**Hand-over note: shelf for 19-inch cabinets**

The customer fits out network and server cabinets. Much of the equipment has no rack ears of its own: modems, small servers, power supplies. They need a fixed 19-inch rack shelf with rails that adjust to the depth of the cabinet. Once fitted, it stays put for years. They expect to take 5,000 a year.

**What it fits**
- Four-post cabinets to IEC 60297. The posts' outer faces are anywhere from 750 to 950 mm apart, and the clear opening between left and right posts is 450 mm.
- One rack unit, also when loaded: panel 482.6 x 43.65 mm, holes 465.1 mm apart across and 31.75 mm apart in height. The cabinet supplies M6 rack screws, toothed washers and cage nuts.
- Doors close near the posts. Apart from the rack screws, nothing may stand more than 5 mm out from the posts' outer faces.

**What it carries**
- Equipment up to 360 mm wide and 650 mm deep, 20 kg in all, spread over the shelf. It may rise into the free units above.
- No permanent bend at any depth setting.
- A 200 N push lengthwise, as when equipment is shoved in, must not shift the setting. A 100 N knock sideways at either end must not bend anything.

**Use**
- One fitter sets the depth on site with common hand tools and lifts the shelf in: 4.5 kg at most, empty.
- The equipment has no strong fans. Air must pass up through the shelf, with at least 80 cm² open.
- Equipment is tied down with cable ties 4 mm wide, so they want a tie point at least every 100 mm.
- Dry indoor rooms. Light grey, RAL 7035, to match the cabinets.
- The shelf must be earthed. The cabinet has a lead with an M4 lug and its fasteners at the rear.

---

**What the longest cabinet does to the shelf**

The 20 kg asked is 196 N, or 49 N at each corner. The hard case is posts 950 mm apart, where something must bridge the extra 200 mm. The short cabinet sets the other limit: a deck longer than 750 mm would stand out past the posts. So the deck is 750 mm long, and the adjustment happens outside it.

**Where the 200 mm comes from**

A deck of two overlapping sheets would fill every cabinet. With 100 mm of overlap at 950 mm, each sheet is 525 mm long. That is 1,050 mm of sheet against 750 mm, and about 4.7 kg at the thickness chosen below, which is over the limit. It also puts a step under the equipment.

Fixed ears in front and sliding rails only at the rear would save two moving pieces. But those rails would reach out 200 mm. With the deck at the front, each would carry 98 x 375/950 = 39 N, a moment of 39 N x 0.2 m = 7.8 N m.

I use four short rails, one at each corner, each reaching out 100 mm beyond the deck. The moment falls to 49 N x 0.1 m = 4.9 N m. The price is that in a 950 mm cabinet the centred deck starts 100 mm behind the front posts.

**An angle under the deck, not a flat strip**

A flat strip clamped to the tray's wall would carry the weight by friction, and once it slipped, the shelf would drop until the screws met the slots' edges. At full reach its two screws stand 113 and 190 mm from the post face, so the outer one sees 49 x 190/77 = 121 N. I expect about 140 N of grip per screw, which is too close.

So each rail is an angle, with a ledge reaching 12 mm under the deck. The deck's end now presses straight down on steel, and the inner screw only holds up the rail's tail, with 49 x 100/90 = 54 N. The tray's end lips stop 15 mm short of the walls' outer faces, so that the ledges slide out past them with 3 mm to spare.

**Slots that leave no gap in the range**

Each rail is 212 mm long and has two slots of 85 x 7 mm with a 9 mm bridge between them. A single slot would leave strips twice as long to bend. The bridge blocks a screw for 15 mm of travel, so the tray's wall has slots as well: three of 40 x 7 mm near each end, in which a screw can shift 34 mm. Every spacing can then be reached with two screws in each rail.

Up to 844 mm the fitter only slackens the nuts and slides. Beyond that, the inner screw moves to the wall's middle slot. Beyond 916 mm, the outer screw also goes through the rail's inner slot. At 950 mm, 110 mm of rail still lies along the tray.

The 7 mm slots give an M6 screw 1 mm of play, for the powder and the scatter of two bends.

**Getting through a 450 mm opening**

The screws point outward, so equipment and cables meet rounded heads and not threads. From the wall's outer face to a screw's tip is 9.6 mm. A 430 mm tray would measure 449.2 mm over the tips, which ordinary bending scatter would use up. At 426 mm it is 445.2 mm, leaving 2.4 mm a side.

**The tray: one folded sheet**

The long sides fold up into 27 mm walls, which act as the beams. With posts at 950 mm the moment at mid-length is 49 x 475 - 49 x 187.5 = 14,100 N mm a side. The wall alone, without the deck's help, has a section modulus of 1.2 x 27²/6 = 146 mm³. That gives 97 MPa, which even plain DC01 steel, sure of 140, would bear. But the reliefs beside the end lips may see about 150 MPa locally, and there DC01 might settle once. Sheet of 1.5 mm would bring the shelf to about 4.8 kg, so 1.2 mm it is, in HC260LA, a dearer cold-rolled steel that yields at about 260 MPa.

The ends fold down into 15 mm lips with 8 mm returns, which stiffen the free edges. I leave out a stiffener under the middle. The deck may sag there, as it has 16 mm of its own unit below it.

Fifty vents of 40 x 5 mm pass the air and take the ties. At 45 degrees and 70 mm pitch they leave unbroken strips of 40 mm both ways.

The vents end 155 mm from the middle, so equipment wider than about 290 mm covers the outer ones. Along each side therefore runs a row of ten tie slots of 10 x 5 mm, also 70 mm apart. They lie in the (426 - 360)/2 - 12 = 21 mm between the widest equipment and the ledges. The price is one more punch and twenty more hits a tray.

**The rails: thicker steel**

A 100 N knock at one end goes mostly into two rails, 50 N each. Between ear and ledge only a neck of web remains, 23.5 mm tall. Held at both ends over 100 mm, it sees 50 x 50 = 2,500 N mm. At 2 mm thick that is 2,500/15.7 = 160 MPa; at 1.5 mm it would be 284. S235 yields at 235 MPa or more, while DC01 is only sure of 140. So the rails are 2 mm S235.

**Clamping without harming the paint inside**

Bought parts: eight M6 x 12 pan head screws, eight nylon cup washers and eight serrated flange nuts. The washer spares the powder inside the tray. At 2 N m a screw pulls about 2/(0.2 x 0.006) = 1,670 N. Nylon creeps, and I count on 700 N lasting. Eight screws then hold 8 x 700 x 0.2 = 1,120 N lengthwise.

Powder and nylon also insulate the tray from its rails. The rear lip therefore has a 4.5 mm hole with a bare ring for the cabinet's earth lead. Toothed washers under the rack screws bond the rails.

**Making 5,000 trays and 20,000 rails**

Five thousand trays do not justify a press tool of that size. The tray is sheared, punched on a turret, deburred, folded on a press brake and powder coated. This asks for repeated slot shapes, an inside radius (1.5 mm) above the sheet's thickness, open corners and reliefs beside the lips.

The rails do justify a die. One flat blank serves both hands, bent opposite ways. They are pierced and blanked from strip, bent, tumbled and coated. The ear's bend runs along the steel's grain, hence its 2.5 mm inside radius. A 3 mm relief separates it from the ledge's bend.

**Order of assembly**

1. Lay the tray on 5 mm blocks, as the ears hang 3 mm below its lips, and set a rail against the wall from outside, ledge under the deck.
2. Put in its washers and screws from inside, then run on the nuts.
3. Repeat at the other three corners.
4. At the cabinet, slide the rails to the posts, screw on the ears, centre the tray and tighten to 2 N m.
5. Connect the earth lead.

**Check against the brief**

- Posts 750 to 950 mm apart: met, without gaps.
- 450 mm opening: met, 445.2 mm; scatter adds about 2 mm.
- Panel and holes: met, 482.6 x 43.65 mm, holes 465.1 x 31.75 mm apart.
- At most 5 mm out from the posts: met by the shelf's own pieces, 2 mm, the ear's thickness. In a 750 mm cabinet the earth lug and its screw also stand out, from the rear lip: their height is to be worked out from the cabinet's parts before release. If it exceeds 5 mm, the lug and the bare ring must move to the lip's inner face, with only the screw's head outside.
- Equipment 360 x 650 mm: met, with 413 mm between screw heads and 744 mm of flat deck.
- 20 kg without permanent bend: to be tested. The lip's reliefs may see about 150 MPa locally, and HC260LA yields at about 260, which is 260/150 = 1.7 times as much. Before release the tray needs a trial of its folding and of 20 kg at 950 mm, from which it must come back straight.
- 20 kg within one unit: to be tested. I estimate 4 mm of sag.
- 200 N lengthwise: to be tested, as the nylon's creep is an estimate.
- 100 N sideways: to be tested together with the full load.
- 4.5 kg: met, 4.0 kg (tray 3.4, rails 0.5, fasteners 0.07).
- 80 cm² open: met by the bare deck's vents alone, 50 x 195 mm² = 97 cm². Equipment without feet closes the vents under it, so it needs spacers, which aren't part of the shelf: the customer must be asked whether they will fit them.
- Tie points: met, every 70 mm and 5 mm wide, by the vents for equipment up to about 290 mm wide and by the tie slots along the sides for anything up to 360 mm.
- Hand tools: met, a cross-head screwdriver and a 10 mm spanner.
- Dry rooms and colour: met, with RAL 7035 powder on tray and rails; the fasteners are zinc plated steel and black nylon.
- Earthing: provided for; the contact is to be tested.

Weak spots I accept:
- A sideways push of about 250 N in the middle, shared by the four rails, would bring their necks to yield at full load and reach.
- Deep cabinets need screws moved to other slots.
- The assembled shelf must be rolled about 30 degrees to pass its ears between the posts. It is then 482.6 cos 30° + 43.65 sin 30° = 440 mm wide and 482.6 sin 30° + 43.65 cos 30° = 279 mm tall, so it needs seven free units.

design.py (build123d, millimetres) builds the pieces and their assembly, and ends with product, the parts list, where each made piece names the folder of its shop programs. Its other words: bodies: what moves as one, the first standing still; joints: a tree, each at 0 in the pose drawn; order: each copy with the way it comes from, and how far; show: about six seconds of the product at work; stands: false if it is held, hung or bolted down; mounted: what a wall, door or bench holds; carries: the load of its use; yearly: how many are made in a year; spec: the ratings, loads, sizes and flows of such a product.

FILE: design.py
"""19-inch fixed rack shelf, 1U, 750 deep, with four rails that reach posts 750 to 950 apart."""
from build123d import *


# Ears: IEC 60297, 19 inch, 1U
RACK_W, EAR_H = 482.6, 43.65
HOLE_SPAN, HOLE_PITCH = 465.1, 31.75
HOLE_L, HOLE_W = 10.3, 6.8
EAR_CORNER = 1.5

# Tray
DEPTH, WALL_H, TRAY_CORNER = 750, 27, 1.5
WIDTH = 426  # 445.2 over the screws' tips, which pass between IEC 60297 posts 450 apart
TRAY_T, TRAY_R = 1.2, 1.5  # sheet and inside radius
DECK_Z = EAR_H - WALL_H  # the deck's underside
LIP_L, LIP_H = 396, 15  # short of the walls, to let the rails' ledges pass
RETURN_W = 8  # how far a lip turns in under the deck
LIP_RELIEF_W = 4  # bend relief at each end of a lip, wide as the lip's load passes its root
LIP_RELIEF = TRAY_R + TRAY_T + LIP_RELIEF_W / 2
EARTH_D, EARTH_PAD_D = 4.5, 9  # hole and bare ring in the rear lip, for the M4 lug of the cabinet's earth lead
EARTH_Y, EARTH_Z = 170, DECK_Z + TRAY_T - LIP_H / 2
VENT_L, VENT_W, VENT_ANGLE = 40, 5, 45
VENT_PITCH, VENT_COUNT = 70, (10, 5)
TIE_L, TIE_SPAN = 10, 380  # tie slots, in line with the vents, between the widest equipment (360) and the rails' ledges
SLOT_W, SLOT_Z = 7, EAR_H - 12.5  # in walls and rails: room for M6, the powder and the scatter of two bends
WALL_SLOT_L, WALL_SLOTS = 40, (30, 95, 160)  # middles, from the tray's end

# Rail
RAIL_L, RAIL_T, RAIL_R, RAIL_CORNER = 212, 2, 2.5, 3  # the inside radius suits the ear's bend, which runs along the steel's grain
RAIL_SLOT_L, RAIL_SLOTS = 85, (58.5, 152.5)  # middles, from the ear's face
LEDGE_W = 12  # how far the ledge reaches under the deck
LEDGE_Z = DECK_Z - RAIL_T  # the ledge's underside
RELIEF_W, LEDGE_RELIEF = 3, 5.5  # bend relief between ledge and ear
EAR_STEP, EAR_STEP_R = 1.5, 1  # the ear's lower part begins clear of the bend, with a round inside corner
EAR_W = (RACK_W - WIDTH) / 2
EAR_HOLE_Y = (HOLE_SPAN - WIDTH) / 2

# Bought: M6 pan head screw (JIS B 1111, annex), cup washer, flange nut (DIN 6923)
THREAD, PITCH, SCREW_L = 6, 1, 12
HEAD_D, HEAD_H, HEAD_R = 10.5, 3.9, 2.5
CROSS_D, CROSS_W, CROSS_DEEP = 6.2, 1.1, 3
CUP_D, CUP_BORE, CUP_H = 15, 11, 3
CUP_HOLE, CUP_FLOOR = 6.2, 1.2  # under the screw's head, which is tightened to 2 N m
NUT_AF, NUT_H, FLANGE_D, FLANGE_T = 10, 6, 14.2, 1.1

# The ears bear on the posts' outer faces with their backs. Slackened, a rail slides on its screws for posts up to 844 apart.
# For deeper racks the inner screw moves to the wall's middle slot, and from 916 the outer one goes through the rail's inner slot too;
# at 950 they stand 13 and 90 from the tray's end.
POSTS_MAX = 950
REACH = (POSTS_MAX - DEPTH) / 2 + RAIL_T  # of each rail, from home
SCREWS = (20, 176.5)  # from the tray's end
SLACK, UNSCREWED = 180, 360 * SCREW_L / PITCH

UP = (Align.CENTER, Align.CENTER, Align.MIN)
DOWN = (Align.CENTER, Align.CENTER, Align.MAX)


def folded(outside, thickness, radius):
    """Section of a bent sheet; the metal lies left of the way through its outside corners."""
    with BuildSketch() as section:
        with BuildLine():
            FilletPolyline(*outside, radius=radius + thickness)
            offset(amount=thickness, side=Side.LEFT)
        make_face()
    return section.sketch


def make_tray():
    end, side, top = DEPTH / 2, WIDTH / 2, DECK_Z + TRAY_T
    with BuildPart() as tray:
        # deck and walls
        with BuildSketch(Plane.YZ):
            add(folded([(-side, EAR_H), (-side, DECK_Z), (side, DECK_Z), (side, EAR_H)], TRAY_T, TRAY_R))
        extrude(amount=end, both=True)
        # room for the lips, and their reliefs
        with BuildSketch(Plane.XY.offset(DECK_Z)):
            with GridLocations(DEPTH, 0, 2, 1):
                Rectangle(2 * (TRAY_R + TRAY_T), LIP_L)
            with GridLocations(DEPTH, LIP_L + LIP_RELIEF_W, 2, 2):
                SlotOverall(2 * LIP_RELIEF, LIP_RELIEF_W)
        extrude(amount=TRAY_T, mode=Mode.SUBTRACT)
        # lips with their returns
        with BuildSketch(Plane.XZ):
            add(folded([(end - RETURN_W, top - LIP_H), (end, top - LIP_H), (end, top), (end - RETURN_W, top)], TRAY_T, TRAY_R))
            mirror(about=Plane.YZ)
        extrude(amount=LIP_L / 2, both=True)
        # rounded corners of walls and returns
        fillet(tray.edges().filter_by(Axis.Y).group_by(Axis.Z)[-1], TRAY_CORNER)
        fillet(tray.edges().filter_by(Axis.Z).group_by(Axis.Z)[0], TRAY_CORNER)
        # earth hole in the rear lip
        with Locations(Plane.YZ.offset(TRAY_T - end)), Locations((EARTH_Y, EARTH_Z)):
            Hole(EARTH_D / 2, TRAY_T)
        # vents, and a row of tie slots along each side
        with BuildSketch(Plane.XY.offset(DECK_Z)):
            with GridLocations(VENT_PITCH, VENT_PITCH, *VENT_COUNT):
                SlotOverall(VENT_L, VENT_W, rotation=VENT_ANGLE)
            with GridLocations(VENT_PITCH, TIE_SPAN, VENT_COUNT[0], 2):
                SlotOverall(TIE_L, VENT_W)
        extrude(amount=TRAY_T, mode=Mode.SUBTRACT)
        # slots in both walls
        with BuildSketch(Plane.XZ):
            with Locations(*[(way * (end - s), SLOT_Z) for way in (1, -1) for s in WALL_SLOTS]):
                SlotOverall(WALL_SLOT_L, SLOT_W)
        extrude(amount=side, both=True, mode=Mode.SUBTRACT)
    return tray.part


def make_left_rail():
    """The ear's face lies at x = 0, the web's inner face at y = 0."""
    bend = RAIL_R + RAIL_T
    with BuildPart() as rail:
        # web and ear
        with BuildSketch(Plane.XY.offset(LEDGE_Z)):
            add(folded([(0, -EAR_W), (0, 0), (-RAIL_L, 0)], RAIL_T, RAIL_R))
        extrude(amount=EAR_H - LEDGE_Z)
        # the ear hangs below the web
        with Locations((0, -EAR_W, 0)):
            Box(RAIL_T, EAR_W - bend - EAR_STEP, LEDGE_Z, align=(Align.MAX, Align.MIN, Align.MIN))
        fillet(rail.edges().sort_by_distance((-RAIL_T / 2, -bend - EAR_STEP, LEDGE_Z))[0], EAR_STEP_R)
        # room for the ledge, and its relief
        with BuildSketch(Plane.XZ):
            with Locations((-bend - RELIEF_W, LEDGE_Z)):
                Rectangle(RAIL_L, bend, align=(Align.MAX, Align.MIN))
            with Locations((-bend - RELIEF_W / 2, LEDGE_Z)):
                SlotOverall(2 * LEDGE_RELIEF, RELIEF_W, rotation=90)
        extrude(amount=RAIL_T, mode=Mode.SUBTRACT)
        # ledge that carries the deck
        with BuildSketch(Plane.YZ.offset(-RAIL_L)):
            add(folded([(-RAIL_T, SLOT_Z), (-RAIL_T, LEDGE_Z), (LEDGE_W, LEDGE_Z)], RAIL_T, RAIL_R))
        extrude(amount=RAIL_L - bend - RELIEF_W)
        # rounded corners of ear, ledge and web
        across_ear = rail.edges().filter_by(Axis.X)
        fillet(across_ear.group_by(Axis.Y)[0] + across_ear.group_by(Axis.Z)[0], EAR_CORNER)
        fillet(rail.edges().filter_by(Axis.Z).group_by(Axis.Y)[-1], EAR_CORNER)
        fillet(rail.edges().filter_by(Axis.Y).group_by(Axis.Z)[-1].sort_by(Axis.X)[0], RAIL_CORNER)
        # long slots
        with BuildSketch(Plane.XZ):
            with Locations(*[(-s, SLOT_Z) for s in RAIL_SLOTS]):
                SlotOverall(RAIL_SLOT_L, SLOT_W)
        extrude(amount=RAIL_T, mode=Mode.SUBTRACT)
        # IEC 60297 holes for M6 rack screws
        with BuildSketch(Plane.YZ):
            with Locations((-EAR_HOLE_Y, EAR_H / 2)), GridLocations(0, HOLE_PITCH, 1, 2):
                SlotOverall(HOLE_L, HOLE_W)
        extrude(amount=-RAIL_T, mode=Mode.SUBTRACT)
    return rail.part


def make_right_rail():
    return mirror(make_left_rail(), about=Plane.YZ)


def make_screw():
    with BuildPart() as screw:
        Cylinder(HEAD_D / 2, HEAD_H, align=UP)
        fillet(screw.edges().sort_by(Axis.Z)[-1], HEAD_R)
        Cylinder(THREAD / 2, SCREW_L, align=DOWN)
        chamfer(screw.edges().sort_by(Axis.Z)[0], PITCH / 2)
        for plane in (Plane.XZ, Plane.YZ):  # cross recess
            with BuildSketch(plane):
                Polygon((0, HEAD_H - CROSS_DEEP), (CROSS_D / 2, HEAD_H), (-CROSS_D / 2, HEAD_H), align=None)
            extrude(amount=CROSS_W / 2, both=True, mode=Mode.SUBTRACT)
    return screw.part


def make_cup_washer():
    with BuildPart() as washer:
        Cylinder(CUP_D / 2, CUP_H, align=UP)
        fillet(washer.edges().sort_by(Axis.Z)[-1], CUP_FLOOR)
        with Locations((0, 0, CUP_H)):
            CounterBoreHole(CUP_HOLE / 2, CUP_BORE / 2, CUP_H - CUP_FLOOR)
    return washer.part


def make_flange_nut():
    with BuildPart() as nut:
        with BuildSketch():
            RegularPolygon(NUT_AF / 2, 6, major_radius=False)
        extrude(amount=NUT_H)
        Cone(NUT_AF / 2 + 1.7 * NUT_H, NUT_AF / 2 - 0.2, NUT_H, align=UP, mode=Mode.INTERSECT)  # chamfers the corners
        Cylinder(FLANGE_D / 2, FLANGE_T, align=UP)  # the locking teeth under the flange are left off
        with Locations((0, 0, FLANGE_T)):
            Cone(FLANGE_D / 2, NUT_AF / 2, FLANGE_T, align=UP)
        Hole(THREAD / 2)
    return nut.part


# Each rail's end and side of the tray; the front is at +x, and like hands stand at opposite corners.
RAILS = {"Left rail-1": (1, -1), "Left rail-2": (-1, 1), "Right rail-1": (-1, -1), "Right rail-2": (1, 1)}
BOLTS = [(*corner, s) for corner in RAILS.values() for s in SCREWS]


def at_corner(end, side):
    return Location((end * DEPTH / 2, side * WIDTH / 2, 0), (0, 0, 90 + 90 * side))


def on_wall(end, side, s, out=0, way=1):
    """A place in line with the slots, s from the end and `out` from the wall; z points outward (1) or inward (-1)."""
    return Location((end * (DEPTH / 2 - s), side * (WIDTH / 2 + out), SLOT_Z), (-90 * side * way, 0, 0))


if __name__ == "__main__":
    left, right = make_left_rail(), make_right_rail()
    screw, washer, nut = make_screw(), make_cup_washer(), make_flange_nut()
    assembly = Compound(children=[
        Location() * make_tray(),  # Tray-1
        at_corner(*RAILS["Left rail-1"]) * left,  # Left rail-1
        at_corner(*RAILS["Left rail-2"]) * left,  # Left rail-2
        at_corner(*RAILS["Right rail-1"]) * right,  # Right rail-1
        at_corner(*RAILS["Right rail-2"]) * right,  # Right rail-2
        *[on_wall(*bolt, -TRAY_T, -1) * washer for bolt in BOLTS],  # Cup washer
        *[on_wall(*bolt, -TRAY_T - CUP_FLOOR, -1) * screw for bolt in BOLTS],  # Screw
        *[on_wall(*bolt, RAIL_T) * nut for bolt in BOLTS],  # Flange nut
    ])


def room(middle, length):
    """The first and the last place of a screw in a slot."""
    return middle - (length - THREAD) / 2, middle + (length - THREAD) / 2


# Each rail slides along its wall, and two screws with their nuts clamp it there.
# shift: a slackened screw slides with its nut in the wall's slot, until that or the rail's slot ends
# reach: the whole way needs the screws set in other slots; its range is the rated one, and the slots allow a little more
wall_room = [room(s, WALL_SLOT_L) for s in (WALL_SLOTS[0], WALL_SLOTS[-1])]
rail_room = [room(s, RAIL_SLOT_L) for s in RAIL_SLOTS]
free_reach = rail_room[1][1] - wall_room[1][0]  # until the inner screw is caught between the ends of both its slots
bodies, joints, order = {"tray": ["Tray-1"]}, [], [{"put": ["Tray-1"]}]
slacken, draw_out = {}, {}
for k, (rail, (end, side)) in enumerate(RAILS.items(), 1):
    pair = (2 * k - 1, 2 * k)
    slide = {"type": "slide", "on": "tray", "axis": [end, 0, 0]}
    bodies[f"rail {k}"] = [rail]
    joints.append({**slide, "name": f"reach {k}", "moves": f"rail {k}", "at": on_wall(end, side, RAIL_L / 2).position, "range": [0, REACH],
                   "after": {f"screw {n}": UNSCREWED for n in pair}, "holds_by": [f"Flange nut-{pair[0]}", rail], "comes_out": True})
    for n, s, in_wall, in_rail in zip(pair, SCREWS, wall_room, rail_room):
        at = on_wall(end, side, s).position
        bodies[f"nut {n}"], bodies[f"screw {n}"] = [f"Flange nut-{n}"], [f"Screw-{n}", f"Cup washer-{n}"]
        joints.append({**slide, "name": f"shift {n}", "moves": f"nut {n}", "at": at, "range": [s - in_wall[1], s - max(in_wall[0], in_rail[0])],
                       "after": {f"screw {n}": SLACK}, "holds_by": [f"Flange nut-{n}", rail]})
        joints.append({"name": f"screw {n}", "type": "screw", "on": f"nut {n}", "moves": f"screw {n}", "at": at, "axis": [0, -side, 0],
                       "pitch": PITCH, "range": [0, UNSCREWED], "comes_out": True})
        slacken[f"screw {n}"] = SLACK
    draw_out |= {f"reach {k}": free_reach, f"shift {pair[1]}": SCREWS[1] - wall_room[1][0]}
    order.append({"put": [rail], "from": [0, side, 0], "travel": 30})
    for piece, way in (("Cup washer", -side), ("Screw", -side), ("Flange nut", side)):
        order.append({"put": [f"{piece}-{n}" for n in pair], "from": [0, way, 0], "travel": 30})

GREY = "#dcdcd7 paint"  # light grey powder, RAL 7035
product = {
    "name": "19-inch fixed rack shelf with variable rails",
    "yearly": 5000,
    "pieces": {
        "Tray": {"folder": "tray", "material": "steel HC260LA", "finish": GREY},
        "Left rail": {"folder": "left_rail", "material": "mild steel S235", "finish": GREY},
        "Right rail": {"folder": "right_rail", "material": "mild steel S235", "finish": GREY},
        "Screw": {"bought": "pan head screw M6 x 12, cross recess, zinc plated, JIS B 1111", "material": "steel", "finish": "zinc steel", "grams": 4.3,
                  "threads": [{"male": True, "d": THREAD, "pitch": PITCH, "from": [0, 0, 0], "to": [0, 0, -SCREW_L]}]},
        "Cup washer": {"bought": "cup washer M6 for rack screws, black nylon", "material": "PA6", "finish": "black plastic", "grams": 0.4},
        "Flange nut": {"bought": "serrated flange nut M6, class 8, zinc plated, DIN 6923", "material": "steel, class 8", "finish": "zinc steel", "grams": 3.8,
                       "threads": [{"male": False, "d": THREAD, "pitch": PITCH, "from": [0, 0, 0], "to": [0, 0, NUT_H]}]},
    },
    "bodies": bodies,
    "joints": joints,
    "order": order,
    "show": [{"move": slacken, "seconds": 1},
             {"move": draw_out, "seconds": 4},  # the rails slide out, and take their inner screws along
             {"move": dict.fromkeys(slacken, 0), "seconds": 1}],  # clamped again
    "carries": [{"on": ["Tray-1"], "newtons": 196}],
    "stands": False,
    "mounted": list(RAILS),  # each ear by two M6 rack screws in cage nuts, with toothed washers that earth the rail
    "spec": {"size": [DEPTH, RACK_W, EAR_H], "rated_kg": 20, "grams": 4000,
             "mates": [["Left rail-1", "rack 19 1U"], ["Left rail-1", "rack 19 rail"], ["Right rail-1", "rack 19 rail"]]},
}
